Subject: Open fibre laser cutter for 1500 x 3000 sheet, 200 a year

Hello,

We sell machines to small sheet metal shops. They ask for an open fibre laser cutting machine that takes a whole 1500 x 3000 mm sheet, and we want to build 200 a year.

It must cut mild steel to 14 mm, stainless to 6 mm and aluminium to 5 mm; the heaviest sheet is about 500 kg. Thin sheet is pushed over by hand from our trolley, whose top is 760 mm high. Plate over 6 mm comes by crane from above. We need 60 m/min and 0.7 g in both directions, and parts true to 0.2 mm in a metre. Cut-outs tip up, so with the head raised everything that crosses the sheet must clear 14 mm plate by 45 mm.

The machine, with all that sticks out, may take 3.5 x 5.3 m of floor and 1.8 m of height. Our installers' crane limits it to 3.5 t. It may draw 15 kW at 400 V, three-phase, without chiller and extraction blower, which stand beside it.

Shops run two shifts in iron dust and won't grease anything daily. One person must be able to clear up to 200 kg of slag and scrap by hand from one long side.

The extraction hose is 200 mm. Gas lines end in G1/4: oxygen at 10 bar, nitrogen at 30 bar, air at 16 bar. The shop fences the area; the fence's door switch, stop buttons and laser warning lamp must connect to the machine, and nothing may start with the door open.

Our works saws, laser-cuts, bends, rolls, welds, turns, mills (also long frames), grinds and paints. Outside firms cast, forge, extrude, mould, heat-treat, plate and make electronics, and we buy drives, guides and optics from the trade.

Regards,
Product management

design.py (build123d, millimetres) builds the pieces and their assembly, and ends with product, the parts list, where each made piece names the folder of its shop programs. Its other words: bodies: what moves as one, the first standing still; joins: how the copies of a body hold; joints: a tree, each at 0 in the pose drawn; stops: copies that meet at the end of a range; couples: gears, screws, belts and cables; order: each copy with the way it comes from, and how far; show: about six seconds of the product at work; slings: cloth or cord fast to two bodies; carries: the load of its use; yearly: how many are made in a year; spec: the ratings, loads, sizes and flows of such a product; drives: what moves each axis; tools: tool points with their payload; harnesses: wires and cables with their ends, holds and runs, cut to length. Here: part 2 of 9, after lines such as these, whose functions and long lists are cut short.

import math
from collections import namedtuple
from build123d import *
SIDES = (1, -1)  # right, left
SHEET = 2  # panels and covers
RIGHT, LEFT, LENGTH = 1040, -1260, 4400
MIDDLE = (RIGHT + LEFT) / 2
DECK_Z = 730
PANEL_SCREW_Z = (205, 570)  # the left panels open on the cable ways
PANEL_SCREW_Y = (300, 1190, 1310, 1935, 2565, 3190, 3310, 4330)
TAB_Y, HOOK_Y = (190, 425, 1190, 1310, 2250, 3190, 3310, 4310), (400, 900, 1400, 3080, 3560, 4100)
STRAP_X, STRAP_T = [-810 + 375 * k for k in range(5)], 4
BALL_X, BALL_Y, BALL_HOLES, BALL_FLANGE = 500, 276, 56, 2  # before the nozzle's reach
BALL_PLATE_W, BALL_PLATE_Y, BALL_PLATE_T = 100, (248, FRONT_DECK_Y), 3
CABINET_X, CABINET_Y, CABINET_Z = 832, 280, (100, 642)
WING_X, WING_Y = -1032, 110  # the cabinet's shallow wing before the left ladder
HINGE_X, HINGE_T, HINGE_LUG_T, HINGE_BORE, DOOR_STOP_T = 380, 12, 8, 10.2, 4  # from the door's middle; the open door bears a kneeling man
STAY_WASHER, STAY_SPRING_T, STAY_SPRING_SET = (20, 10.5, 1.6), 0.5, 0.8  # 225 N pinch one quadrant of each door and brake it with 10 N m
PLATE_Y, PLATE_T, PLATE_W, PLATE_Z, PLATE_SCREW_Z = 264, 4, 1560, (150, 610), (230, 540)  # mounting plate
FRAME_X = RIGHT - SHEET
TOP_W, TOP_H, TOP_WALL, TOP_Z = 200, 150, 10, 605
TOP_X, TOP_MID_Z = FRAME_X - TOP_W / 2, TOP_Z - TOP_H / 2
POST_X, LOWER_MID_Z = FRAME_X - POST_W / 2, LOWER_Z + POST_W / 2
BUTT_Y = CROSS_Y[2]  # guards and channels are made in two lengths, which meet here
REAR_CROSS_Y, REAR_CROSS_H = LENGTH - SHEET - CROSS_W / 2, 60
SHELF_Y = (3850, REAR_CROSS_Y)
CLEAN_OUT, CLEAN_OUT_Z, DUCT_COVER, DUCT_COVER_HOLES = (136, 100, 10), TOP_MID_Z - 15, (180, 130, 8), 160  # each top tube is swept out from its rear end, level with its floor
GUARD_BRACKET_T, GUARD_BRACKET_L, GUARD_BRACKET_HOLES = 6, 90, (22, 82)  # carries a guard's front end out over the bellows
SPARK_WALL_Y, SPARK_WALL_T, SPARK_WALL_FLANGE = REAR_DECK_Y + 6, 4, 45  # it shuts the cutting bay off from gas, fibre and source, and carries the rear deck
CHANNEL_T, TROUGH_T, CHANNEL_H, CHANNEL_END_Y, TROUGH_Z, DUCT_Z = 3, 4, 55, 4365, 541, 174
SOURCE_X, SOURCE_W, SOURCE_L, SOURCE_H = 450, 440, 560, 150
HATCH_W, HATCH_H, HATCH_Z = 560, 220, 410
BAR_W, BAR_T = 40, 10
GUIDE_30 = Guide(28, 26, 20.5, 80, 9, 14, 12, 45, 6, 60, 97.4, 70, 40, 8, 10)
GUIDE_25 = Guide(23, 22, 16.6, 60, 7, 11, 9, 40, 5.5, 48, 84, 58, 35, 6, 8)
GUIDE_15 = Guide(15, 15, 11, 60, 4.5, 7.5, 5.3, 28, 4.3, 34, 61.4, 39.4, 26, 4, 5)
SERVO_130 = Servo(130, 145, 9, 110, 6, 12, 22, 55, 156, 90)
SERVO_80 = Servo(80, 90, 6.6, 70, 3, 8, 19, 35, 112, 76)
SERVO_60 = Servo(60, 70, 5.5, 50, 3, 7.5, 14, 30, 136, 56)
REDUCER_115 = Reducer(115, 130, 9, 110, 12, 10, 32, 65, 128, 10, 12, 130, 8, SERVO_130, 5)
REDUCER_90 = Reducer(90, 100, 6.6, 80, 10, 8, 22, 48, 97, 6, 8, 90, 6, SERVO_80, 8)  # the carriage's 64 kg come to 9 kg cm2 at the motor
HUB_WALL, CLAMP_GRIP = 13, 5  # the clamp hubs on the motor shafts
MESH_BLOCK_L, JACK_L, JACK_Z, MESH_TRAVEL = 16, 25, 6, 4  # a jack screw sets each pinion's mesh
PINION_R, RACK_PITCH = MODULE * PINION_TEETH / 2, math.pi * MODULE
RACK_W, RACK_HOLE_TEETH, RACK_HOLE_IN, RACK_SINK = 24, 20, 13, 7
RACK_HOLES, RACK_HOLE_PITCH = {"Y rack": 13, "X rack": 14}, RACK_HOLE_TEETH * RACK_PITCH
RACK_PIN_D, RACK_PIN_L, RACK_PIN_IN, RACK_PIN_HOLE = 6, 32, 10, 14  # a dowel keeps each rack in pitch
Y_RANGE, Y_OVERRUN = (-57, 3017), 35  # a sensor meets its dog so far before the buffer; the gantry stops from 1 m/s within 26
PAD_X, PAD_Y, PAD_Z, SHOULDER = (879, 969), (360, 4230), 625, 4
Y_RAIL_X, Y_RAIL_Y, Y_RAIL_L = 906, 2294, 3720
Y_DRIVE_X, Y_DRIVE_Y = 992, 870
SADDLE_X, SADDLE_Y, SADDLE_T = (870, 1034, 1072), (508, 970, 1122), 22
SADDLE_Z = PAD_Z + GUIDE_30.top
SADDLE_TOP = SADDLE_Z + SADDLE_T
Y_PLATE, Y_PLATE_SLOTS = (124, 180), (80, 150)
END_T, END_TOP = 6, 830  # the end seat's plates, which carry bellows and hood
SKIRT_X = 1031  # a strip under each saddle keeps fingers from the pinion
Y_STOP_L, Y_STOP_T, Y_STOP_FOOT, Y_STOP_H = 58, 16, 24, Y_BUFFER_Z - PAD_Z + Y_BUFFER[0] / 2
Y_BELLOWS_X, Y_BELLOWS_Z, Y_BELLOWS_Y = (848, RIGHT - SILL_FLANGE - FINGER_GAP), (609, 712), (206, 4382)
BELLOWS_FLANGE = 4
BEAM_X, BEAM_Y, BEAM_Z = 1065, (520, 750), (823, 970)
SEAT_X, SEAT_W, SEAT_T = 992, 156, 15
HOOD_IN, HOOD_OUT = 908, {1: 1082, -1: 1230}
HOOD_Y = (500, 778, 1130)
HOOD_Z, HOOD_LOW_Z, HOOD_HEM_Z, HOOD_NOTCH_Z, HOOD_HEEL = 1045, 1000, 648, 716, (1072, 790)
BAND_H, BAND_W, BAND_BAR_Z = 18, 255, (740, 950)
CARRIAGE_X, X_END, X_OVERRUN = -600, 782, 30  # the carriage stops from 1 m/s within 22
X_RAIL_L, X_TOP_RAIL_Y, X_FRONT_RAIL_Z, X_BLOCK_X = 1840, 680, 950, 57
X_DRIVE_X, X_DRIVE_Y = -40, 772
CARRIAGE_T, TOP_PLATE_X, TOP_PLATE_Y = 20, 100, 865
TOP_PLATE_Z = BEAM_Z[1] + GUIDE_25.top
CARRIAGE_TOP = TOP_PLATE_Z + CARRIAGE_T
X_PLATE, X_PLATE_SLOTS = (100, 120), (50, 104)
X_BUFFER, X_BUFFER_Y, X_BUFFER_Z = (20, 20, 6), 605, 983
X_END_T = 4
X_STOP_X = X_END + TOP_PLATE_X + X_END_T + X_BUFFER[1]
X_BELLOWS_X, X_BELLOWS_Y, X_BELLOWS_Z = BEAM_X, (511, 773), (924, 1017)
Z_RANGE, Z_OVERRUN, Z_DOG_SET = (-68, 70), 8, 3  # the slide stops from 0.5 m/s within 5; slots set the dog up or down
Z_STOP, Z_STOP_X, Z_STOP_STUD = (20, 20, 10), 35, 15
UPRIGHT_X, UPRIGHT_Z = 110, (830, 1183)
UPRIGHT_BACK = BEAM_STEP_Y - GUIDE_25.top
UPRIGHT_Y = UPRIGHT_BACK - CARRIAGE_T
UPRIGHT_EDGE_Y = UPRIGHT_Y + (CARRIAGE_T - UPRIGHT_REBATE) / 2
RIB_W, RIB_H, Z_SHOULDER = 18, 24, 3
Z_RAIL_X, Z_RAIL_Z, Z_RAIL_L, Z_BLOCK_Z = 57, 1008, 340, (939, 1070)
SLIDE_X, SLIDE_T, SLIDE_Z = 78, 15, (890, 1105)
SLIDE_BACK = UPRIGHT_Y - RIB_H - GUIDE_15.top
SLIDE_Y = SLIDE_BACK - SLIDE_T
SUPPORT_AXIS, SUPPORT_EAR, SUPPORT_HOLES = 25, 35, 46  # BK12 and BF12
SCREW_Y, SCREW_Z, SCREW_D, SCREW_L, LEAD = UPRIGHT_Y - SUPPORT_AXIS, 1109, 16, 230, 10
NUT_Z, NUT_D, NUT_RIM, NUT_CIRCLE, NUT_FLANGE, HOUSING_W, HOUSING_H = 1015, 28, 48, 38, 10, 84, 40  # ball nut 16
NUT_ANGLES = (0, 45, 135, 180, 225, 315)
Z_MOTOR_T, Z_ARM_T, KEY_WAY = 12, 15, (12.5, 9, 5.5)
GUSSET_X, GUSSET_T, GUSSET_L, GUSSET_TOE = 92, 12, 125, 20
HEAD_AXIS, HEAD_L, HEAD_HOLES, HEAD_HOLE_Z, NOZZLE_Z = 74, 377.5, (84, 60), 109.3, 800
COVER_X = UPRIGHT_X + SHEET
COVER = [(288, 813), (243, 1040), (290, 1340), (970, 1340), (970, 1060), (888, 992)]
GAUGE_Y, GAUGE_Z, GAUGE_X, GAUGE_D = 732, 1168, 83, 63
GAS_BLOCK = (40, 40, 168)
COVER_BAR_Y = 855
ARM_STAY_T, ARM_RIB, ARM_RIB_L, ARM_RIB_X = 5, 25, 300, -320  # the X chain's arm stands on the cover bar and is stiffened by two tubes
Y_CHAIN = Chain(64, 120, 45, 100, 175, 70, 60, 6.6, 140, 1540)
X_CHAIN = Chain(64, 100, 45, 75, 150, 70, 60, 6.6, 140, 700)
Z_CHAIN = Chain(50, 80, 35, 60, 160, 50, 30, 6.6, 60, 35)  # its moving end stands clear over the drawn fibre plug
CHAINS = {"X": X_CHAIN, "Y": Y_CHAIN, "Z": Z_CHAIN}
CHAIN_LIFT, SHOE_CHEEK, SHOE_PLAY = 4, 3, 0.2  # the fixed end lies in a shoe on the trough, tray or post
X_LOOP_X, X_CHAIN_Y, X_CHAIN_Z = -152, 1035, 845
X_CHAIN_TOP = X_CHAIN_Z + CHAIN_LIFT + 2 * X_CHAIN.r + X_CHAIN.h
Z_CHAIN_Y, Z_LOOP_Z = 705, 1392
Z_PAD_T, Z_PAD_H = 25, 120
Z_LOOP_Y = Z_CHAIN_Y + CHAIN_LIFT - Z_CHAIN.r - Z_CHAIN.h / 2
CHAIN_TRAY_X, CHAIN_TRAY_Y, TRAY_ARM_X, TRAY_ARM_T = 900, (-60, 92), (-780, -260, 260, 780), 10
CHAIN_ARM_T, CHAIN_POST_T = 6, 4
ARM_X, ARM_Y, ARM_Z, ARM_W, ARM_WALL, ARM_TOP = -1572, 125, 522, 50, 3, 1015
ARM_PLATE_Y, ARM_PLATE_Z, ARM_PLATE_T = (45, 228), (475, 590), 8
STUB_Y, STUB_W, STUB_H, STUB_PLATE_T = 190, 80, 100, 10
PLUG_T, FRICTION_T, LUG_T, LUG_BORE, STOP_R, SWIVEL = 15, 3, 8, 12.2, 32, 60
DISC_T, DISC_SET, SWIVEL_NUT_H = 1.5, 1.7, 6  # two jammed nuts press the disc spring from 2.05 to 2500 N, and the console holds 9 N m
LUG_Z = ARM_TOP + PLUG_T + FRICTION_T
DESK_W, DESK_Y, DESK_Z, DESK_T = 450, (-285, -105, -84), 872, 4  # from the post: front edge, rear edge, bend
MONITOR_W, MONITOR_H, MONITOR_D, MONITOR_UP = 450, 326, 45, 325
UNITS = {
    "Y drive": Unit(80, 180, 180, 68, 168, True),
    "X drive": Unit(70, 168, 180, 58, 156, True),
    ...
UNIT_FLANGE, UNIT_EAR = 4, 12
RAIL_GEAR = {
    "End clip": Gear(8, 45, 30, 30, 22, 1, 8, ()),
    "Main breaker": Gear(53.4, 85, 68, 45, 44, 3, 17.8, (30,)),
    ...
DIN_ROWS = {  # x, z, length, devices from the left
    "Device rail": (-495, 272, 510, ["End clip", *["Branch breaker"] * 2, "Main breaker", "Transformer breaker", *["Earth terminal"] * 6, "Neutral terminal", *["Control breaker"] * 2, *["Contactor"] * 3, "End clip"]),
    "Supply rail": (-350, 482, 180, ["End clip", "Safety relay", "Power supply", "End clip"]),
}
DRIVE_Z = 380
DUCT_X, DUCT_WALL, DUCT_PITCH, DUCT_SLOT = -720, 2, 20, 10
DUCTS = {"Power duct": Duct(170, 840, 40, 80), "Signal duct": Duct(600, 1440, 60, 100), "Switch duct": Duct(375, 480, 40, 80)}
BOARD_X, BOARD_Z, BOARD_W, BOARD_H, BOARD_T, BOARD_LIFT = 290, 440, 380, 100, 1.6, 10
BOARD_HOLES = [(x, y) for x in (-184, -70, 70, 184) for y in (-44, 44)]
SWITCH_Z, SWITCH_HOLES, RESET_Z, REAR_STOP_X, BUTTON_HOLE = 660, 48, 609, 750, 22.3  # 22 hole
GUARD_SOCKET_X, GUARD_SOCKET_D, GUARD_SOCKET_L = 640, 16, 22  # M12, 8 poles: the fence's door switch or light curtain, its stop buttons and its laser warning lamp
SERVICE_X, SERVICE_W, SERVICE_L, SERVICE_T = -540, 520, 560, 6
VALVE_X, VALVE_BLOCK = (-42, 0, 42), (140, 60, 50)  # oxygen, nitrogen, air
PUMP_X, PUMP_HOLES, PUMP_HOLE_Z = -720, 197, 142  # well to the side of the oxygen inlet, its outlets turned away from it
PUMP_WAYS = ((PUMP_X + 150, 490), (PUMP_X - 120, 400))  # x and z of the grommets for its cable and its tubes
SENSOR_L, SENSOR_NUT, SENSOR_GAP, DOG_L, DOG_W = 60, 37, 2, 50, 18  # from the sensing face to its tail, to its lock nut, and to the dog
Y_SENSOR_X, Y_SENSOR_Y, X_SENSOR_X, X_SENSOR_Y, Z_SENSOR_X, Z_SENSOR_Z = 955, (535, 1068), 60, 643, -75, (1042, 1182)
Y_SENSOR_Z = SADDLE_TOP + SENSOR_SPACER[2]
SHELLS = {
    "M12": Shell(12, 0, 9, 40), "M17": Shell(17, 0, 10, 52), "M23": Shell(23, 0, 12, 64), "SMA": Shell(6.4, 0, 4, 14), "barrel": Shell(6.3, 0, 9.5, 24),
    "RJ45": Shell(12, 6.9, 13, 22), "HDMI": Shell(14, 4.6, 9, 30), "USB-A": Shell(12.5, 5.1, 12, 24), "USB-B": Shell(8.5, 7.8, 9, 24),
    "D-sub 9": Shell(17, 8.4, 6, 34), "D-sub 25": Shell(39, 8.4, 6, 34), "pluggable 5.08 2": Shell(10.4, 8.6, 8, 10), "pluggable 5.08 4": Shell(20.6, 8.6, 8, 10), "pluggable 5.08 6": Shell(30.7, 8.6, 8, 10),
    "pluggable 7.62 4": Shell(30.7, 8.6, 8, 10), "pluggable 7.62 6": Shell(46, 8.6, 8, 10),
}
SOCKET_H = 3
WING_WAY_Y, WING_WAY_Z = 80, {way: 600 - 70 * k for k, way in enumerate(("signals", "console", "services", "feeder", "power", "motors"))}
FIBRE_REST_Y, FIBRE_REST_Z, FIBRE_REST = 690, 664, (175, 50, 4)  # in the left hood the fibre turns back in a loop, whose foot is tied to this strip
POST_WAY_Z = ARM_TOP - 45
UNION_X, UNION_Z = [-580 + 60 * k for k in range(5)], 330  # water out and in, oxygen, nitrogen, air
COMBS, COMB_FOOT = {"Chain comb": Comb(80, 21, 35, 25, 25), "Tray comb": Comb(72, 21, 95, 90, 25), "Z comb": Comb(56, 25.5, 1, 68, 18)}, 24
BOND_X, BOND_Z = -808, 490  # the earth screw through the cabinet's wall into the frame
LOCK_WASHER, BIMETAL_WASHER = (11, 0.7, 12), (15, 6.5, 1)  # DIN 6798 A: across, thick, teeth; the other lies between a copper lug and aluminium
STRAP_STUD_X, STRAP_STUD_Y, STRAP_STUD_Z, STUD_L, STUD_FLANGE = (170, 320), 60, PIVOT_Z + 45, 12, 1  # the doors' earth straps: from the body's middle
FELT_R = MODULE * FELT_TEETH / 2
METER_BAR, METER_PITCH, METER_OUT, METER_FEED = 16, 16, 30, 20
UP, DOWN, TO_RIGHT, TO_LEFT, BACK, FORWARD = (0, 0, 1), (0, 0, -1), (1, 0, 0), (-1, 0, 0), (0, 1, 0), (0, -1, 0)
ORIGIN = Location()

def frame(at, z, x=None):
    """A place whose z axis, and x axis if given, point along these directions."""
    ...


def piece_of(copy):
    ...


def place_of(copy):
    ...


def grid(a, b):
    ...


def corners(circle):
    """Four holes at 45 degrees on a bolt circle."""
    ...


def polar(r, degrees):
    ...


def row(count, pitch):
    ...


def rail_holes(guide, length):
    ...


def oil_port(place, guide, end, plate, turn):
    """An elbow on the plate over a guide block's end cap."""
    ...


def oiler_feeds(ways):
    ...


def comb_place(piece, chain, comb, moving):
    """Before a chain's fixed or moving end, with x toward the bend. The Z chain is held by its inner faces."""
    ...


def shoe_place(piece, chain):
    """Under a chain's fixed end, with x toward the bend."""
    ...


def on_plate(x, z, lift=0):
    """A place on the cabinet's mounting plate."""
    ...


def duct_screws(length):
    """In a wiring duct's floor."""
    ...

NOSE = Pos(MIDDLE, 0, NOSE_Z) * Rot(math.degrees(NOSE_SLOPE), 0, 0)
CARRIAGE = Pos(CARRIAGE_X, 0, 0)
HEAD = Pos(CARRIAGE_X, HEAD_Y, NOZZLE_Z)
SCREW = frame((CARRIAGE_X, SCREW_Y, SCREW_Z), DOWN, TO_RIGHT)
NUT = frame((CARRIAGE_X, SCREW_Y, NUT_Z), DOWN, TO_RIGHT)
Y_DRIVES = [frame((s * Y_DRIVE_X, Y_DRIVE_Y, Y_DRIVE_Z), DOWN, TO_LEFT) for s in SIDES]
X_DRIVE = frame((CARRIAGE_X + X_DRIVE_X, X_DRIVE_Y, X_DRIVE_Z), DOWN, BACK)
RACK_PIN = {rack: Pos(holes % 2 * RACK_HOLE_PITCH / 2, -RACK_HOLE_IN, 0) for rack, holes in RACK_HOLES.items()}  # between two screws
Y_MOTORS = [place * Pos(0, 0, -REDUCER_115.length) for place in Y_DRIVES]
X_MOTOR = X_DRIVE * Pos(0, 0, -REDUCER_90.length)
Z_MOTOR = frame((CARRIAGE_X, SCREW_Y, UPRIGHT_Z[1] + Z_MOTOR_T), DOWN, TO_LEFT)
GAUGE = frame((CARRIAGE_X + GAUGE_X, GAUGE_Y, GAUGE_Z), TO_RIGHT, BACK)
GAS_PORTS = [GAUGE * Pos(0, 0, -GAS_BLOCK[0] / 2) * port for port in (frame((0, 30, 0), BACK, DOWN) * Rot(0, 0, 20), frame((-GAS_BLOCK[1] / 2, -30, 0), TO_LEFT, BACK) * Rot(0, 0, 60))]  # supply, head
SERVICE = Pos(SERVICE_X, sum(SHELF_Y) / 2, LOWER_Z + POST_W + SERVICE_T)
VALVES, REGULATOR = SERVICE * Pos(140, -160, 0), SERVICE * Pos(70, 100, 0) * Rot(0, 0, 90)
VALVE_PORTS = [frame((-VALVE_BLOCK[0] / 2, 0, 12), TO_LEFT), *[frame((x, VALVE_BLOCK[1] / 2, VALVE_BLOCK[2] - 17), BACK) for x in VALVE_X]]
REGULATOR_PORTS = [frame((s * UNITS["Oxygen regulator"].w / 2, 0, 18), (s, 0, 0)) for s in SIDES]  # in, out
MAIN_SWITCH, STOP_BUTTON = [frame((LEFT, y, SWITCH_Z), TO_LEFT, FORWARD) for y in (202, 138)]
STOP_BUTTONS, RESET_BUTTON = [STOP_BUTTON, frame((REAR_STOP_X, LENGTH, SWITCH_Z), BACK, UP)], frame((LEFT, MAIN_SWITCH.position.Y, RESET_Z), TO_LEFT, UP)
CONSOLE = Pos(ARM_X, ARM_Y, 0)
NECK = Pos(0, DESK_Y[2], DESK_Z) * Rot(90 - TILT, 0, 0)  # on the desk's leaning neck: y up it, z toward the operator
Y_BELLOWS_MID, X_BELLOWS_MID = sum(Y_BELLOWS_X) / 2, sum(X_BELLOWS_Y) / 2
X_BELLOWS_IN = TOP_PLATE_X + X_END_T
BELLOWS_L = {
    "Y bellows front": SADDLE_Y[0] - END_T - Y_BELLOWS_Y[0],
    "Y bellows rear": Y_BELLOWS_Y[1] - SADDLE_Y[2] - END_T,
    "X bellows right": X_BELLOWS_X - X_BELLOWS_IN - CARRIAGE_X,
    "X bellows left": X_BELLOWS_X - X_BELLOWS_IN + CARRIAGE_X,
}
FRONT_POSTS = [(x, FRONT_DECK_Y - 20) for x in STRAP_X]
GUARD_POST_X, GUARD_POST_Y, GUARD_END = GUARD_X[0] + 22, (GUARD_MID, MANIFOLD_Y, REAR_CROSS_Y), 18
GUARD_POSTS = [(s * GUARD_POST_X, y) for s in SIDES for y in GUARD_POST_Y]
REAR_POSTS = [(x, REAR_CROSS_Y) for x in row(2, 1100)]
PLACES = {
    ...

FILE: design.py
    "Buffer": [frame((s * X_STOP_X, X_BUFFER_Y, X_BUFFER_Z), (-s, 0, 0), BACK) for s in SIDES],
    "X bellows anchor": [frame((s * X_BELLOWS_X, X_BELLOWS_MID + 10, BEAM_Z[1]), UP, (s, 0, 0)) for s in SIDES],
    "X bellows right": [Pos(CARRIAGE_X + X_BELLOWS_IN, X_BELLOWS_MID, X_BELLOWS_Z[0])],
    "X bellows left": [Pos(-X_BELLOWS_X, X_BELLOWS_MID, X_BELLOWS_Z[0])],
    "Tray arm": [Pos(x, BEAM_Y[1], X_CHAIN_Z - CHANNEL_T) for x in TRAY_ARM_X],
    "Chain tray": [Pos(0, X_CHAIN_Y, X_CHAIN_Z - CHANNEL_T)],
    "Tray end": [Pos(s * (CHAIN_TRAY_X - CHANNEL_T / 2), X_CHAIN_Y, X_CHAIN_Z - CHANNEL_T) for s in SIDES],
    "X chain": [Pos(X_LOOP_X, X_CHAIN_Y, X_CHAIN_Z + CHAIN_LIFT)],
    **{f"{piece} {hand}": [ORIGIN] for hand in ("right", "left") for piece in ("Hood front", "Hood", "Hood step", "Motor hood", "Hood back", "Band")},
    **{f"Band rib {hand}": [Pos(0, y, 0) for y in (HOOD_Y[0], HOOD_Y[0] + BAND_W - SHEET)] for hand in ("right", "left")},
    "Band bar": [frame((s * HOOD_OUT[s], HOOD_Y[0] + BAND_W / 2, z), (s, 0, 0), BACK) for s in SIDES for z in BAND_BAR_Z],
    "Oiling cover": [ORIGIN],
    # Carriage
    "Upright plate": [CARRIAGE],
    "Top plate": [CARRIAGE],
    "Gusset": [CARRIAGE * Pos(s * GUSSET_X, UPRIGHT_BACK, CARRIAGE_TOP) for s in SIDES],
    "Carriage end": [CARRIAGE * Pos(x, 0, 0) for x in (TOP_PLATE_X, -X_BELLOWS_IN)],
    "Cover bar": [CARRIAGE * Pos(0, COVER_BAR_Y, CARRIAGE_TOP)],
    "X reducer plate": [X_DRIVE],
    "X reducer": [X_DRIVE],
    "X reducer shaft": [X_DRIVE],
    "X reducer hub": [X_DRIVE],
    "X pinion": [X_DRIVE],
    "X motor": [X_MOTOR],
    "X motor shaft": [X_MOTOR],
    "Gas block": [CARRIAGE * Pos(GAUGE_X - GAS_BLOCK[0] / 2, GAUGE_Y, CARRIAGE_TOP)],
    "Gauge": [GAUGE],
    "Gauge dial": [GAUGE],
    "Gauge pointer": [GAUGE],
    "Z chain post": [CARRIAGE * Pos(0, Z_CHAIN_Y - Z_CHAIN.h, CARRIAGE_TOP)],
    "Z chain": [frame((CARRIAGE_X, Z_CHAIN_Y + CHAIN_LIFT, Z_LOOP_Z), FORWARD, UP)],
    "Head cover": [CARRIAGE],
    "Head hood": [CARRIAGE],
    "Chain arm stay": [CARRIAGE],
    "Chain arm rib": [CARRIAGE * frame((ARM_RIB_X + x, COVER[3][0] + CHANNEL_T + y, X_CHAIN_TOP + CHANNEL_T + ARM_RIB / 2), UP, way) for x, y, way in ((0, ARM_RIB / 2, TO_RIGHT), (ARM_RIB / 2, 0, FORWARD))],
    "Line seal": [CARRIAGE * Pos(-COVER_X - 2 * SHEET, 0, 0)],
    "Roof strip": [CARRIAGE * Pos(0, Z_LOOP_Y, COVER[2][1])],
    **{piece: [CARRIAGE * Pos(x, 0, 0) for x in (UPRIGHT_X, -COVER_X)] for piece in ("Cover side", "Head hood side")},
    "Cover panel right": [CARRIAGE * Pos(COVER_X, 0, 0)],
    "Cover panel left": [CARRIAGE * Pos(-COVER_X - SHEET, 0, 0)],
    "X chain arm": [CARRIAGE * Pos(0, 0, X_CHAIN_TOP)],
    # Z axis and head
    "Z rail": [frame((CARRIAGE_X + s * Z_RAIL_X, UPRIGHT_Y - RIB_H, Z_RAIL_Z), FORWARD, UP) for s in SIDES],
    "Z block": [frame((CARRIAGE_X + s * Z_RAIL_X, UPRIGHT_Y - RIB_H, z), FORWARD, UP) for s in SIDES for z in Z_BLOCK_Z],
    "Ball screw": [SCREW],
    "Ball nut": [NUT],
    "Nut housing": [NUT],
    "Z stop pin": [frame((CARRIAGE_X + Z_STOP_X, UPRIGHT_Y, z + end - s * Z_STOP[0] / 2), FORWARD, TO_RIGHT) for z, end, s in zip((NUT_Z - HOUSING_H, NUT_Z), Z_RANGE, SIDES)],
    "Fixed support": [SCREW],
    "Fixed support inner": [SCREW],
    "Free support": [SCREW * Pos(0, 0, SCREW_L + 4)],
    "Free support bearing": [SCREW * Pos(0, 0, SCREW_L + 4)],
    "Coupling": [frame((CARRIAGE_X, SCREW_Y, SCREW_Z + 37), UP, FORWARD)],
    "Z motor plate": [Pos(CARRIAGE_X, SCREW_Y, UPRIGHT_Z[1])],
    "Z motor": [Z_MOTOR],
    "Z motor shaft": [Z_MOTOR],
    "Z slide": [CARRIAGE * Pos(0, SLIDE_Y, SLIDE_Z[0])],
    "Z chain arm": [CARRIAGE * Pos(0, SLIDE_Y, SLIDE_Z[1])],
    "Z chain pad": [CARRIAGE * Pos(0, SLIDE_Y - Z_ARM_T, Z_LOOP_Z - Z_CHAIN.moving - 5)],
    "Cutting head": [HEAD],
    "Head lens": [HEAD * Pos(0, 0, z) for z in (150, 250)],
    "Head window": [HEAD * Pos(0, 0, 82)],
    "Ceramic ring": [HEAD],
    "Nozzle": [HEAD],
    "Fibre plug": [HEAD],
    # Console
    "Arm plate": [Pos(LEFT, 0, 0)],
    "Arm tube": [Pos(ARM_X + ARM_W / 2 + 3, ARM_Y, ARM_Z)],
    "Arm elbow": [Pos(ARM_X + ARM_W / 2 + 3, ARM_Y, ARM_Z + ARM_W / 2 + 3)],
    "Arm post": [Pos(ARM_X, ARM_Y, ARM_Z + ARM_W / 2 + 3)],
    "Post plug": [CONSOLE * Pos(0, 0, ARM_TOP)],
    "Friction washer": [CONSOLE * Pos(0, 0, LUG_Z - FRICTION_T)],
    "Disc spring": [CONSOLE * Pos(0, 0, LUG_Z + LUG_T)],
    "Swivel nut": [CONSOLE * Pos(0, 0, LUG_Z + LUG_T + DISC_SET + z) for z in (0, SWIVEL_NUT_H)],
    "Swivel lug": [CONSOLE * Pos(0, 0, LUG_Z)],
    "Desk": [CONSOLE],
    "Monitor": [CONSOLE * NECK * Pos(0, MONITOR_UP, 0)],
    "Keyboard": [CONSOLE * Pos(-38, -188, DESK_Z)],
    "Mouse": [CONSOLE * Pos(180, -205, DESK_Z)],
    # Electrics and services
    "Y drive": [on_plate(x, DRIVE_Z) for x in (-190, -90)],
    "X drive": [on_plate(0, DRIVE_Z)],
    "Z drive": [on_plate(70, DRIVE_Z)],
    "Computer": [on_plate(625, 420)],
    "Height controller": [on_plate(-540, 465)],
    "IO board": [on_plate(BOARD_X, BOARD_Z, BOARD_LIFT)],
    **{rail: [on_plate(x, z)] for rail, (x, z, *_) in DIN_ROWS.items()},
    **{piece: [on_plate(DUCT_X, z)] for duct, (z, *_) in DUCTS.items() for piece in (duct, f"{duct} lid")},
    "Main switch": [MAIN_SWITCH],
    "Main switch plate": [MAIN_SWITCH],
    "Main switch knob": [MAIN_SWITCH],
    "Stop button": STOP_BUTTONS,
    "Stop button head": STOP_BUTTONS,
    "Stop button nut": STOP_BUTTONS,
    **{piece: [RESET_BUTTON] for piece in ("Reset button", "Reset button head", "Reset button nut")},
    "Service plate": [SERVICE],
    "Partition": [SERVICE],
    "Transformer": [SERVICE * Pos(-150, -120, 0)],
    "Oxygen regulator": [REGULATOR],
    "Flow switch": [SERVICE * Pos(UNION_X[0] - SERVICE_X, 175, 0) * Rot(0, 0, 90)],
    "Valve block": [VALVES],
    "Gas valve": [VALVES * Pos(x, 0, VALVE_BLOCK[2]) for x in VALVE_X],
    "Oil pump": [frame((PUMP_X, LENGTH, TOP_Z - REAR_CROSS_H / 2 - PUMP_HOLE_Z), UP, TO_LEFT)],
    "Limit sensor": [
        *[Pos(Y_SENSOR_X, y, Y_SENSOR_Z) for y in Y_SENSOR_Y],
        *[CARRIAGE * Pos(s * X_SENSOR_X, X_SENSOR_Y, CARRIAGE_TOP) for s in SIDES],
        *[CARRIAGE * frame((Z_SENSOR_X, UPRIGHT_BACK, z), BACK, UP) for z in Z_SENSOR_Z],
    ],
    "Sensor spacer": [Pos(Y_SENSOR_X, y, SADDLE_TOP) for y in Y_SENSOR_Y],
    "Y dog": [frame((Y_SENSOR_X, y + end - s * (DOG_L / 2 - Y_OVERRUN), PAD_Z), UP, BACK) for y, end, s in zip(Y_SENSOR_Y, Y_RANGE, SIDES)],
    "X dog": [Pos(s * (X_END + X_SENSOR_X + DOG_L / 2 - X_OVERRUN), X_SENSOR_Y, BEAM_Z[1]) for s in SIDES],
    "Z dog": [CARRIAGE * Pos(-SLIDE_X, SLIDE_Y, SLIDE_Z[1])],
    # Oil and guards
    "Felt axle": [
        *[frame((s * (Y_DRIVE_X - PINION_R + FELT_R), Y_DRIVE_Y + 17 * RACK_PITCH, SADDLE_Z), DOWN, TO_LEFT) for s in SIDES],
        CARRIAGE * frame((X_DRIVE_X + 12 * RACK_PITCH, X_DRIVE_Y - PINION_R + FELT_R, TOP_PLATE_Z), DOWN, BACK),
    ],
    "Saddle oiler": [frame((s * 960, SADDLE_Y[2], 778), FORWARD, TO_LEFT) for s in SIDES],
    "Carriage oiler": [CARRIAGE * frame((0, y, 1185), FORWARD, TO_LEFT) for y in (Z_CHAIN_Y - Z_CHAIN.h - CHAIN_POST_T, SLIDE_Y - Z_ARM_T)],
    "Saddle skirt right": [Pos(SKIRT_X, SADDLE_Y[0], SADDLE_Z)],
    "Saddle skirt left": [Pos(-SKIRT_X, SADDLE_Y[0], SADDLE_Z)],
    "Fibre rest": [Pos(-SKIRT_X - CHANNEL_T / 2, FIBRE_REST_Y, FIBRE_REST_Z)],
    "Pinion guard": [CARRIAGE],
    # Ways of cables and hoses
    "Grommet": [frame((WING_X, WING_WAY_Y, z), TO_LEFT) for z in WING_WAY_Z.values()],
    "Small grommet": [frame((x, LENGTH, z), BACK) for x, z in PUMP_WAYS],
    "Post grommet": [CONSOLE * frame((-ARM_W / 2, 0, POST_WAY_Z), TO_LEFT)],
    **{piece: [frame((-1180, LENGTH, 260), BACK)] for piece in ("Mains gland", "Gland nut")},
    **{piece: [frame((GUARD_SOCKET_X, LENGTH, SWITCH_Z), BACK, UP)] for piece in ("Guard socket", "Guard socket nut")},
    "Water union": [frame((x, LENGTH, UNION_Z), BACK) for x in UNION_X[:2]],
    "Gas union": [frame((x, LENGTH, UNION_Z), BACK) for x in UNION_X[2:]],
    "Gas fitting": [*[VALVES * port for port in VALVE_PORTS], *[REGULATOR * port for port in REGULATOR_PORTS]],
    "Gas elbow": GAS_PORTS,
    "Bimetal washer": [CARRIAGE * Pos(70, 790, CARRIAGE_TOP)],
    "Earth stud": [  # on the cabinet's floor, then on the doors; x points along the strap
        *[frame((MIDDLE + s * STRAP_STUD_X[0], STRAP_STUD_Y, CABINET_Z[0] + SHEET), UP, (s, 0, 0)) for s in SIDES],
        *[frame((MIDDLE + s * STRAP_STUD_X[1], SHEET, STRAP_STUD_Z), BACK, (-s, 0, 0)) for s in SIDES],
    ],
}
for rail_x, rail_z, rail_l, devices in DIN_ROWS.values():
    widths = [RAIL_GEAR[device].w for device in devices]
    for k, device in enumerate(devices):
        PLACES.setdefault(device, []).append(on_plate(rail_x - rail_l / 2 + 15 + sum(widths[:k]) + widths[k] / 2, rail_z))
PLACES["Busbar"] = [PLACES["Main breaker"][0] * Pos(-RAIL_GEAR["Main breaker"].w / 2, 0, 0)]
PLACES["Union nut"] = PLACES["Water union"] + PLACES["Gas union"]
PLACES["Stay washer"] = [stay * Pos(0, 0, z) for stay in PLACES["Hinge screw"][1::4] for z in (0, HINGE_LUG_T + STAY_WASHER[2])]
PLACES["Stay spring"] = [washer * Pos(0, 0, STAY_WASHER[2]) for washer in PLACES["Stay washer"][1::2]]
PLACES["Air regulator"] = [frame(PLACES["Gas union"][-1].position, BACK, UP)]
PLACES["Earth nut"] = [stud * Pos(0, 0, STUD_FLANGE) for stud in PLACES["Earth stud"]]
COMB_ENDS = {
    "y fixed comb": ("Chain comb-1", "bed"), "y moving comb": ("Chain comb-2", "gantry"),
    "x fixed comb": ("Tray comb-1", "gantry"), "x moving comb": ("Chain comb-3", "carriage"),
    "z fixed comb": ("Z comb-1", "carriage"), "z moving comb": ("Z comb-2", "slide"),
}
for comb_end, (comb_copy, _) in COMB_ENDS.items():
    chain_axis = comb_end[0].upper()
    PLACES.setdefault(piece_of(comb_copy), []).append(comb_place(f"{chain_axis} chain", CHAINS[chain_axis], COMBS[piece_of(comb_copy)], "moving" in comb_end))
PLACES |= {f"{axis} chain shoe": [shoe_place(f"{axis} chain", chain)] for axis, chain in CHAINS.items()}
PLACES["Oil plug"] = [PLACES["Saddle oiler"][0] * oiler_feeds(3)[0], PLACES["Carriage oiler"][1] * oiler_feeds(5)[0]]
PLACES["Board spacer"] = [PLACES["IO board"][0] * Pos(x, y, -BOARD_LIFT) for x, y in BOARD_HOLES]
PLACES["X block"] = [rail * Pos(CARRIAGE_X + s * X_BLOCK_X, 0, 0) for rail in PLACES["X rail"] for s in SIDES]
PLACES["Rack pin"] = [place * pin * Pos(0, 0, -RACK_PIN_IN) for rack, pin in RACK_PIN.items() for place in PLACES[rack]]
PLACES["Felt wheel"] = PLACES["Felt axle"]
PLACES["Oil elbow"] = [  # gantry, carriage, slide
    *[oil_port(place, GUIDE_30, end, SADDLE_T, turn) for place, end, turn in zip(PLACES["Y block"], SIDES * 2, (-15, -75, 15, 75))],
    *[place * frame((0, 0, -SADDLE_T), DOWN, BACK) for place in PLACES["Felt axle"][:2]],
    *[oil_port(place, GUIDE_25, end, CARRIAGE_T, turn) for place, end, turn in zip(PLACES["X block"], SIDES * 2, (180, 0, 90, 90))],
    PLACES["Felt axle"][2] * frame((0, 0, -CARRIAGE_T), DOWN, TO_LEFT),
    *[oil_port(place, GUIDE_15, end, SLIDE_T, turn) for place, end, turn in zip(PLACES["Z block"], SIDES * 2, (-25, 0, 25, 0))],
    NUT * Rot(0, 0, 22.5) * frame((-NUT_RIM / 2, 0, -NUT_FLANGE / 2), TO_LEFT, BACK),
]
for jack, reach in (("Jack screw", JACK_L), ("Jack nut", MESH_BLOCK_L)):
    PLACES[jack] = [place * frame((reach, 0, JACK_Z), TO_RIGHT, BACK) for place in PLACES["Mesh block"]]
for cloth, span in BELLOWS_L.items():
    PLACES.setdefault(f"{cloth[0]} bellows frame", []).extend(place * Pos(x, 0, 0) for place in PLACES[cloth] for x in (0, span - BELLOWS_FLANGE))


# ---------------------------------------------------------------- Screwed joints

# head: one of SCREW_STANDARDS, or Earth; grip: from the face of the work to the tapped piece; places: z points out of the work
# The earth screws are locked by toothed washers; the shoulder screws and all others on gantry, carriage and slide by threadlocker
Fixing = namedtuple("Fixing", "head d length grip body places")


def seats(way, points, on=(ORIGIN,)):
    """Screw heads at these points of each place, looking this way."""
    return [place * frame(at, way) for place in on for at in points]


def rail_seats(piece, guide, length):
    return seats(UP, [(x, 0, guide.h - guide.sink) for x in rail_holes(guide, length)], PLACES[piece])


def block_seats(places, guide, grip):
    return seats(UP, [(x, y, guide.top + grip) for x, y in grid(guide.holes, guide.holes)], places)


def rack_seats(piece):
    return seats(UP, [(x, -RACK_HOLE_IN, RACK_W - RACK_SINK) for x in row(RACK_HOLES[piece], RACK_HOLE_PITCH)], PLACES[piece])


def flange_seats(unit, places):
    return seats(DOWN, [(x, y, -unit.flange) for x, y in corners(unit.circle)], places)


def unit_holes(piece):
    unit = UNITS[piece]
    return sorted(set(grid(unit.holes_x, unit.holes_y)))[::3 if unit.diagonal else 1]


def unit_seats(*pieces):
    return [seat for piece in pieces for seat in seats(UP, [(x, y, UNIT_FLANGE) for x, y in unit_holes(piece)], PLACES[piece])]


def hub_seats(reducer, places):
    return seats(TO_RIGHT, [(CLAMP_GRIP, reducer.servo.d / 2 + 5, 15 - reducer.length)], places)


def oiler_seats(places):
    return seats(UP, [(x, -4, METER_BAR) for x in row(2, 3 * METER_PITCH)], places)


def side_seats(points, x):
    """Screws in both flanks, at the same y and z."""
    return [frame((at, y, z), (s, 0, 0)) for at, s in zip(x, SIDES) for y, z in points]


def chain_holes(chain, run):
    return [(-run - chain.bracket / 2, y) for y in row(2, chain.inner_w - 16)]


def chain_seats(piece, chain, way):
    """Inside the moving end."""
    return seats(way, [(x, y, 2 * chain.r + (chain.h - way[2] * chain.inner_h) / 2) for x, y in chain_holes(chain, chain.moving)], PLACES[piece])


def shoe_seats(axis):
    return seats(UP, [(0, y, CHAIN_LIFT - SHOE_PLAY) for _, y in chain_holes(CHAINS[axis], 0)], PLACES[f"{axis} chain shoe"])


# The bellows' flange holes: across from the middle, and height
Y_FLANGE_HOLES = [(across, 94) for across in row(2, 100)]
X_FLANGE_HOLES = [(10 + across, 80) for across in row(2, 152)]


def y_bellows_seats(y, way):
    return seats(way, [(s * Y_BELLOWS_MID + x, y, Y_BELLOWS_Z[0] + z) for s in SIDES for x, z in Y_FLANGE_HOLES])


X_FLANGE_POINTS = [(X_BELLOWS_MID + y, X_BELLOWS_Z[0] + z) for y, z in X_FLANGE_HOLES]
GUARD_END_SEATS = seats(UP, [(0, s * GUARD_END, DECK_Z - TOP_Z) for s in SIDES], PLACES["Butt post"]) + seats(UP, [(x, 0, DECK_Z - TOP_Z) for x in GUARD_BRACKET_HOLES], PLACES["Guard bracket"])
COVER_SCREWS, HOOD_SCREWS = [(y, CARRIAGE_TOP + 10) for y in (UPRIGHT_EDGE_Y, COVER_BAR_Y)], [(UPRIGHT_EDGE_Y, z) for z in (1108, 1165)]
CHANNEL_SCREW_Y = [BUTT_Y + s * (1020 + y) for s in SIDES for y in row(2, 1500)]
FIXINGS = {
    "table": Fixing("Cap", 8, 20, BAR_T, "bed", seats(UP, [(x, 0, BAR_T) for x in row(2, 1200)], PLACES["Table bar"])),
    "y rails": Fixing("Cap", 8, 25, 14, "bed", rail_seats("Y rail", GUIDE_30, Y_RAIL_L)),
    "y racks": Fixing("Cap", 6, 30, 17, "bed", rack_seats("Y rack")),
    "y stops": Fixing("Cap", 8, 35, Y_STOP_FOOT, "bed", seats(UP, [(0, y, Y_STOP_FOOT) for y in (-30, -47)], PLACES["Y stop"])),
    "channels": Fixing("Button", 6, 12, TROUGH_T, "bed", seats(TO_LEFT, [(-FRAME_X - TROUGH_T, y, z) for y in CHANNEL_SCREW_Y for z in PANEL_SCREW_Z])),
    "source": Fixing("Cap", 8, 12, 4, "bed", seats(UP, [(x, y, 4) for x, y in grid(SOURCE_W + 30, SHELF_Y[1] - SHELF_Y[0])], PLACES["Laser source"])),
    "shell": Fixing("Button", 4, 6, SHEET, "bed", seats(TO_LEFT, [(LEFT, TAB_Y[0], PANEL_SCREW_Z[0])])),
    "plate": Fixing("Cap", 8, 25, CABINET_Y - PLATE_Y, "bed", seats(DOWN, [(0, 0, -PLATE_T)], PLACES["Plate spacer"])),
    "panels": Fixing("Button", 4, 6, SHEET, "bed", seats(TO_LEFT, [(LEFT, y, z) for y in PANEL_SCREW_Y for z in PANEL_SCREW_Z])),
    "tabs": Fixing("Button", 5, 10, SHEET, "bed", seats(UP, [(0, 0, SHEET)], PLACES["Panel tab"])),
    "hook pegs": Fixing("Cap", 5, 8, 0, "bed", PLACES["Panel hook"]),
    "corner": Fixing("Button", 4, 8, SHEET, "bed", seats(TO_LEFT, [(LEFT, LENGTH - 16, z) for z in (120, 620)])),
    "end panel": Fixing("Button", 5, 10, SHEET, "bed", seats(BACK, [(x, LENGTH, LOWER_MID_Z) for x in (-POST_X, -600, 200, POST_X)] + [(x, LENGTH, 570) for x in (-600, 200)])),

    "duct covers": Fixing("Button", 5, 12, 2 * SHEET, "bed", seats(BACK, [(x, SHEET, 0) for x in row(2, DUCT_COVER_HOLES)], PLACES["Duct cover"])),
    "hatch": Fixing("Button", 4, 8, SHEET, "bed", seats(BACK, [(x, SHEET, z) for x, z in grid(HATCH_W + 20, HATCH_H + 20)], PLACES["Hatch"])),
    "guards": Fixing("Button", 5, 10, SHEET, "bed", seats(UP, [(x, y, DECK_Z) for x, y in GUARD_POSTS]) + GUARD_END_SEATS),
    "rear deck": Fixing("Black button", 5, 8, SHEET, "bed", seats(UP, [(x, y, DECK_Z) for y in (SPARK_WALL_Y + 28, REAR_CROSS_Y) for x, _ in REAR_POSTS])),
    "front deck": Fixing("Button", 5, 10, SHEET, "bed", seats(UP, [(x, y, DECK_Z) for x, y in FRONT_POSTS]) + seats(UP, [(0, y, SHEET) for y in row(2, 80)], PLACES["Deck tab"])),
    "straps": Fixing("Button", 4, 6, SHEET, "bed", seats(UP, [(x - MIDDLE, 24, SHEET) for x in STRAP_X], [NOSE]) + seats(UP, [(x, 215, DECK_Z) for x in STRAP_X])),
    "balls": Fixing("Button", 5, 16, SHEET + BALL_PLATE_T + BALL_FLANGE, "bed", seats(UP, [(x, 0, BALL_FLANGE) for x in row(2, BALL_HOLES)], PLACES["Loading ball"])),
    "arm": Fixing("Cap", 8, 20, ARM_PLATE_T + SHEET, "bed", seats(TO_LEFT, [(LEFT - ARM_PLATE_T, y, TOP_MID_Z + z) for y in (STUB_Y - 20, STUB_Y + 20) for z in row(2, 66)])),
    "y anchors": Fixing("Button", 4, 10, END_T, "bed", y_bellows_seats(Y_BELLOWS_Y[0] - END_T, FORWARD) + y_bellows_seats(Y_BELLOWS_Y[1] + END_T, BACK)),
    "y bellows": Fixing("Button", 4, 10, END_T, "gantry", y_bellows_seats(SADDLE_Y[0], BACK) + y_bellows_seats(SADDLE_Y[2], FORWARD)),
    "y blocks": Fixing("Cap", 8, 30, SADDLE_T, "gantry", block_seats(PLACES["Y block"], GUIDE_30, SADDLE_T)),
    "beam": Fixing("Cap", 10, 35, SEAT_T, "gantry", seats(DOWN, [(x, y, 0) for x, y in grid(100, 190)], PLACES["Beam seat"])),
    "y plates": Fixing("Cap", 8, 25, REDUCER_115.spigot_h, "gantry", seats(DOWN, [(x, y, 0) for x, y in grid(*Y_PLATE_SLOTS)], Y_DRIVES)),
    "y reducers": Fixing("Cap", 8, 20, REDUCER_115.flange, "gantry", flange_seats(REDUCER_115, Y_DRIVES)),
    "y motors": Fixing("Cap", 8, 25, SERVO_130.flange, "gantry", flange_seats(SERVO_130, Y_MOTORS)),
    "right pinion": Fixing("Cap", 12, 30, 13, "right pinion", seats(UP, [(0, 0, REDUCER_115.shaft + 13)], Y_DRIVES[:1])),
    "left pinion": Fixing("Cap", 12, 30, 13, "left pinion", seats(UP, [(0, 0, REDUCER_115.shaft + 13)], Y_DRIVES[1:])),
    "right rotor": Fixing("Cap", 5, 12, CLAMP_GRIP, "right rotor", hub_seats(REDUCER_115, Y_DRIVES[:1])),
    "left rotor": Fixing("Cap", 5, 12, CLAMP_GRIP, "left rotor", hub_seats(REDUCER_115, Y_DRIVES[1:])),
    "y mesh": Fixing("Cap", 6, 25, 14, "gantry", seats(UP, [(9, y, 14) for y in row(2, 30)], PLACES["Mesh block"][:2])),
    "y chain": Fixing("Button", 6, 16, 9.5, "gantry", chain_seats("Y chain", Y_CHAIN, DOWN)),
    "y chain arm": Fixing("Cap", 8, 20, CHAIN_ARM_T, "gantry", seats(UP, [(x, -8, CHAIN_ARM_T) for x in (25, 48)], PLACES["Y chain arm"])),
    "x rails": Fixing("Cap", 6, 25, 13, "gantry", rail_seats("X rail", GUIDE_25, X_RAIL_L)),
    "x rack": Fixing("Cap", 6, 30, 17, "gantry", rack_seats("X rack")),
    "x stops": Fixing("Cap", 6, 30, 17, "gantry", seats(UP, [(15, y, 17) for y in row(2, 36)], PLACES["X stop"])),
    "x anchor feet": Fixing("Button", 6, 16, X_END_T, "gantry", seats(TO_RIGHT, [(X_END_T, y, -10) for y in row(2, 150)], PLACES["X bellows anchor"])),
    "x anchors": Fixing("Button", 4, 8, X_END_T, "gantry", side_seats(X_FLANGE_POINTS, row(2, -2 * (X_BELLOWS_X + X_END_T)))),
    "tray arms": Fixing("Cap", 6, 20, TRAY_ARM_T, "gantry", seats(BACK, [(x, TRAY_ARM_T, 48) for x in row(2, 34)], PLACES["Tray arm"])),
    "bands": Fixing("Button", 5, 12, SHEET, "gantry", seats(DOWN, [(x, 0, -SHEET) for x in row(2, 160)], PLACES["Band bar"])),
    "hoods": Fixing("Black button", 5, 8, SHEET, "gantry", [frame((s * Y_BELLOWS_MID + s * x, y, END_TOP - 15), (0, way, 0)) for s in SIDES for y, way in ((HOOD_Y[0], -1), (HOOD_Y[2], 1)) for x in (4, 62)]),
    "oiling cover": Fixing("Button", 4, 8, SHEET, "gantry", seats(UP, [(1025, y, HOOD_LOW_Z + SHEET) for y in (795, 875)])),
    "x blocks": Fixing("Cap", 6, 20, 13, "carriage", block_seats(PLACES["X block"], GUIDE_25, 13)),
    "upright": Fixing("Cap", 6, 25, 13, "carriage", seats(FORWARD, [(s * x, UPRIGHT_BACK - 13, z) for s in SIDES for x, z in ((38, CARRIAGE_TOP - 10), (78, CARRIAGE_TOP - 10), (GUSSET_X, 1085), (GUSSET_X, 1130))], [CARRIAGE])),
    "gussets": Fixing("Cap", 6, 25, 13, "carriage", seats(DOWN, [(0, y, -13) for y in (45, 100)], PLACES["Gusset"])),
    "gas block": Fixing("Cap", 6, 25, 13, "carriage", seats(DOWN, [(0, y, -13) for y in row(2, 22)], PLACES["Gas block"])),
    "carriage ends": Fixing("Button", 5, 12, X_END_T, "carriage", side_seats([(y, CARRIAGE_TOP - 7) for y in (590, 725)], [CARRIAGE_X + s * X_BELLOWS_IN for s in SIDES])),
    "x bellows": Fixing("Button", 4, 8, X_END_T, "carriage", side_seats(X_FLANGE_POINTS, [CARRIAGE_X - s * TOP_PLATE_X for s in SIDES])),
    "cover bar": Fixing("Cap", 6, 35, 20 + ARM_STAY_T, "carriage", seats(UP, [(x, 0, 20 + ARM_STAY_T) for x in row(2, 160)], PLACES["Cover bar"])),
    "x plate": Fixing("Cap", 6, 25, REDUCER_90.spigot_h, "carriage", seats(DOWN, [(x, y, 0) for x, y in grid(*X_PLATE_SLOTS)], [X_DRIVE])),
    "x reducer": Fixing("Cap", 6, 16, REDUCER_90.flange, "carriage", flange_seats(REDUCER_90, [X_DRIVE])),
    "x motor": Fixing("Cap", 6, 16, SERVO_80.flange, "carriage", flange_seats(SERVO_80, [X_MOTOR])),
    "x pinion": Fixing("Cap", 8, 25, 11, "x pinion", seats(UP, [(0, 0, REDUCER_90.shaft + 11)], [X_DRIVE])),
    "x rotor": Fixing("Cap", 5, 12, CLAMP_GRIP, "x rotor", hub_seats(REDUCER_90, [X_DRIVE])),
    "x mesh": Fixing("Cap", 6, 25, 14, "carriage", seats(UP, [(9, y, 14) for y in row(2, 30)], PLACES["Mesh block"][2:])),
    "z rails": Fixing("Cap", 4, 20, 9.7, "carriage", rail_seats("Z rail", GUIDE_15, Z_RAIL_L)),
    "supports": Fixing("Cap", 6, 45, SUPPORT_EAR, "carriage", seats(BACK, [(x, SUPPORT_EAR - SUPPORT_AXIS, z) for x in row(2, SUPPORT_HOLES) for z in (-21, -8, SCREW_L + 4)], [SCREW])),
    "z motor plate": Fixing("Cap", 6, 25, Z_MOTOR_T, "carriage", seats(UP, [(x, UPRIGHT_Y + 10 - SCREW_Y, Z_MOTOR_T) for x in row(2, 80)], PLACES["Z motor plate"])),
    "z motor": Fixing("Cap", 5, 16, SERVO_60.flange, "carriage", flange_seats(SERVO_60, [Z_MOTOR])),
    "coupling": Fixing("Cap", 4, 12, CLAMP_GRIP, "z screw", seats(TO_RIGHT, [(CLAMP_GRIP, 12.5, z) for z in (6, 38)], PLACES["Coupling"])),
    "z chain post": Fixing("Cap", 6, 16, CHAIN_POST_T, "carriage", seats(UP, [(x, -32, CHAIN_POST_T) for x in row(2, 40)], PLACES["Z chain post"])),
    "cover": Fixing("Black button", 5, 12, SHEET, "carriage", side_seats(COVER_SCREWS, [CARRIAGE_X + s * COVER_X for s in SIDES])),
    "head hood": Fixing("Black button", 5, 12, SHEET, "carriage", side_seats(HOOD_SCREWS, [CARRIAGE_X + s * COVER_X for s in SIDES])),
    "hood panels": Fixing("Black button", 4, 8, SHEET, "carriage", side_seats([(400, 855), (320, 1288), (690, 1288)], [CARRIAGE_X + s * (COVER_X + SHEET) for s in SIDES])),
    "cover panels": Fixing("Black button", 4, 8, SHEET, "carriage", side_seats([(936, 1288), (936, 1085)], [CARRIAGE_X + s * (COVER_X + SHEET) for s in SIDES])),
    "roof strip": Fixing("Button", 4, 8, SHEET, "carriage", seats(UP, [(x, 0, SHEET) for x in row(2, Z_CHAIN.w + 36)], PLACES["Roof strip"])),
    "x chain": Fixing("Button", 6, 16, 9.5, "carriage", chain_seats("X chain", X_CHAIN, DOWN)),
    "x chain arm": Fixing("Button", 6, 16, CHANNEL_T + SHEET, "carriage", seats(BACK, [(x, COVER[3][0] + CHANNEL_T, X_CHAIN_TOP + z) for x in (-90, 10) for z in (37, 59)], [CARRIAGE])),
    "z blocks": Fixing("Cap", 4, 12, 8, "slide", block_seats(PLACES["Z block"], GUIDE_15, 8)),
    "ball nut": Fixing("Cap", 5, 20, NUT_FLANGE, "slide", seats(DOWN, [(*polar(NUT_CIRCLE / 2, a), -NUT_FLANGE) for a in NUT_ANGLES], [NUT])),
    "nut housing": Fixing("Cap", 5, 20, 9, "slide", seats(FORWARD, [(x, SLIDE_BACK - 9, NUT_Z - HOUSING_H / 2 + z) for x, z in grid(56, 20)], [CARRIAGE])),
    "head": Fixing("Cap", 6, 16, 4, "slide", seats(FORWARD, [(x, HEAD_AXIS - 4, HEAD_HOLE_Z + HEAD_HOLES[1] / 2 + z) for x, z in grid(*HEAD_HOLES)], [HEAD])),
    "z chain": Fixing("Button", 6, 45, 7.5 + Z_PAD_T, "slide", chain_seats("Z chain", Z_CHAIN, UP)),
    "z chain arm": Fixing("Cap", 6, 25, Z_ARM_T, "slide", seats(FORWARD, [(x, -Z_ARM_T, z - 32) for x, z in grid(40, 36)], PLACES["Z chain arm"])),
    "swivel": Fixing("Cap", 12, 45, 0, "bed", seats(DOWN, [(0, 0, 0)], PLACES["Post plug"])),
    "swivel stop": Fixing("Cap", 8, 12, 0, "bed", seats(UP, [(0, STOP_R, PLUG_T)], PLACES["Post plug"])),
    "monitor": Fixing("Cap", 4, 12, DESK_T, "console", seats(DOWN, [(x, y, -DESK_T) for x, y in grid(100, 100)], PLACES["Monitor"])),  # VESA 100
    "units": Fixing("Button", 4, 8, UNIT_FLANGE, "bed", unit_seats("Y drive", "X drive", "Z drive", "Computer", "Height controller")),
    "device rails": Fixing("Button", 4, 6, 1, "bed", [seat for rail, (_, _, length, _) in DIN_ROWS.items() for seat in seats(UP, [(x, 0, 1) for x in row(2, length - 14)], PLACES[rail])]),
    "ducts": Fixing("Button", 4, 6, DUCT_WALL, "bed", [seat for duct, (_, length, *_) in DUCTS.items() for seat in seats(UP, [(x, y, DUCT_WALL) for x, y in duct_screws(length)], PLACES[duct])]),
    **{name: Fixing("Button", 4, 6 if name in ("y fixed comb", "z fixed comb") else 8, SHEET, body, seats(UP, [(9 - COMBS[piece_of(copy)].tongue - COMB_FOOT, y, SHEET) for y in row(2, 25)], [place_of(copy)])) for name, (copy, body) in COMB_ENDS.items()},
    **{f"{axis.lower()} chain shoe": Fixing("Countersunk", 4, length, CHAIN_LIFT - SHOE_PLAY, body, shoe_seats(axis)) for axis, length, body in zip("YXZ", (8, 10, 8), ("bed", "gantry", "carriage"))},
    "frame earth": Fixing("Earth", 6, 12, SHEET, "bed", seats(FORWARD, [(BOND_X, CABINET_Y - SHEET, BOND_Z)])),
    "gantry earth": Fixing("Earth", 6, 8, 0, "gantry", seats(TO_LEFT, [(0, -10, z) for z in (225, 190)], PLACES["Y chain arm"])),
    "carriage earth": Fixing("Earth", 6, 12, BIMETAL_WASHER[2], "carriage", seats(UP, [(0, 0, BIMETAL_WASHER[2])], PLACES["Bimetal washer"])),
    "board": Fixing("Button", 4, 16, BOARD_LIFT + BOARD_T, "bed", seats(UP, [(0, 0, BOARD_LIFT + BOARD_T)], PLACES["Board spacer"])),
    "main switch": Fixing("Button", 4, 16, 6 + SHEET, "bed", seats(UP, [(x, y, 6) for x, y in grid(SWITCH_HOLES, SWITCH_HOLES)], [MAIN_SWITCH])),
    "service plate": Fixing("Cap", 8, 16, SERVICE_T, "bed", seats(UP, [(x, y, 0) for x, y in grid(SERVICE_W - 40, SHELF_Y[1] - SHELF_Y[0])], [SERVICE])),
    "service units": Fixing("Cap", 6, 10, UNIT_FLANGE, "bed", unit_seats("Transformer", "Oxygen regulator", "Flow switch")),
    "valve block": Fixing("Cap", 6, 50, VALVE_BLOCK[2] - SERVICE_T, "bed", seats(UP, [(s * 61, -21, VALVE_BLOCK[2] - SERVICE_T) for s in SIDES], [VALVES])),
    "oil pump": Fixing("Cap", 6, 16, UNIT_FLANGE + SHEET, "bed", seats(FORWARD, [(x, -UNIT_FLANGE, PUMP_HOLE_Z) for x in row(2, PUMP_HOLES)], PLACES["Oil pump"])),
    "y dogs": Fixing("Cap", 5, 20, 12, "bed", seats(UP, [(x, 0, 12) for x in row(2, 22)], PLACES["Y dog"])),
    "x dogs": Fixing("Cap", 5, 20, 10, "gantry", seats(UP, [(x, 0, 10) for x in row(2, 22)], PLACES["X dog"])),
    "z dog": Fixing("Button", 4, 10, SHEET, "slide", seats(TO_LEFT, [(-SHEET, SLIDE_T / 2, z) for z in (-35, -8)], PLACES["Z dog"])),
    "saddle oilers": Fixing("Cap", 4, 20, METER_BAR, "gantry", oiler_seats(PLACES["Saddle oiler"])),
    "carriage oiler": Fixing("Cap", 4, 20, METER_BAR, "carriage", oiler_seats(PLACES["Carriage oiler"][:1])),
    "slide oiler": Fixing("Cap", 4, 25, METER_BAR, "slide", oiler_seats(PLACES["Carriage oiler"][1:])),
    "pinion guard": Fixing("Button", 5, 12, SHEET, "carriage", seats(DOWN, [(x, 832, TOP_PLATE_Z - SHEET) for x in row(2, 160)], [CARRIAGE])),
}
FIXINGS["z moving comb"] = FIXINGS["z moving comb"]._replace(length=35, grip=SHEET + Z_PAD_T)
CLINCHED = {  # the sheets that carry nuts
    "hatch": ["End panel-1"], "corner": ["End panel-1"], "oiling cover": ["Motor hood right-1"], "cover panels": ["Cover side-1", "Cover side-2"],
    "hood panels": ["Head hood side-1", "Head hood side-2"], "x chain arm": ["Chain arm stay-1"], "roof strip": ["Head hood-1"],
    "x fixed comb": ["Chain tray-1"], "x chain shoe": ["Chain tray-1"], "x moving comb": ["X chain arm-1"], "x chain": ["X chain arm-1"],
}
CLINCH_DEPTH = {name: FIXINGS[name].grip + {"Chain tray-1": CHANNEL_T, "X chain arm-1": CHANNEL_T, "Chain arm stay-1": ARM_STAY_T}.get(sheets[0], SHEET) for name, sheets in CLINCHED.items()}


# ---------------------------------------------------------------- Sockets of the bought units


def socket(kind, at, out, along=None, stand=SOCKET_H):
    return kind, frame(at, out, along) * Pos(0, 0, stand)


def shell_of(kind):
    return SHELLS.get(kind) or SHELLS.get(kind.split()[0])


def top_sockets(piece, side=1, **sockets):
    """On the upper or lower face of a unit on the mounting plate: kind, x, height over the plate."""
    return {name: socket(kind, (x, side * (UNITS[piece].h / 2 - UNIT_EAR), z), (0, side, 0), TO_RIGHT) for name, (kind, x, z) in sockets.items()}


def drive_sockets(piece):
    """The logic plug also takes both channels of safe torque off. The 400 V drives have the wider plugs."""
    family = "pluggable 7.62" if piece == "Y drive" else "pluggable 5.08"
    control = top_sockets(piece, encoder=("D-sub 9", 0, 64), logic=("pluggable 5.08 4", 8, 90), bus_in=("RJ45", -10, 120), bus_out=("RJ45", -10, 150))
    return control | top_sockets(piece, -1, motor=(f"{family} 6", 0, 64), supply=(f"{family} 4", 0, 150))


def servo_sockets(servo):
    return {name: socket(kind, (0, servo.square / 2, z), BACK, TO_RIGHT, 12) for name, kind, z in (("motor", "M17 6", -0.4 * servo.length), ("encoder", "M12 8", 0.45 * servo.encoder - servo.length))}
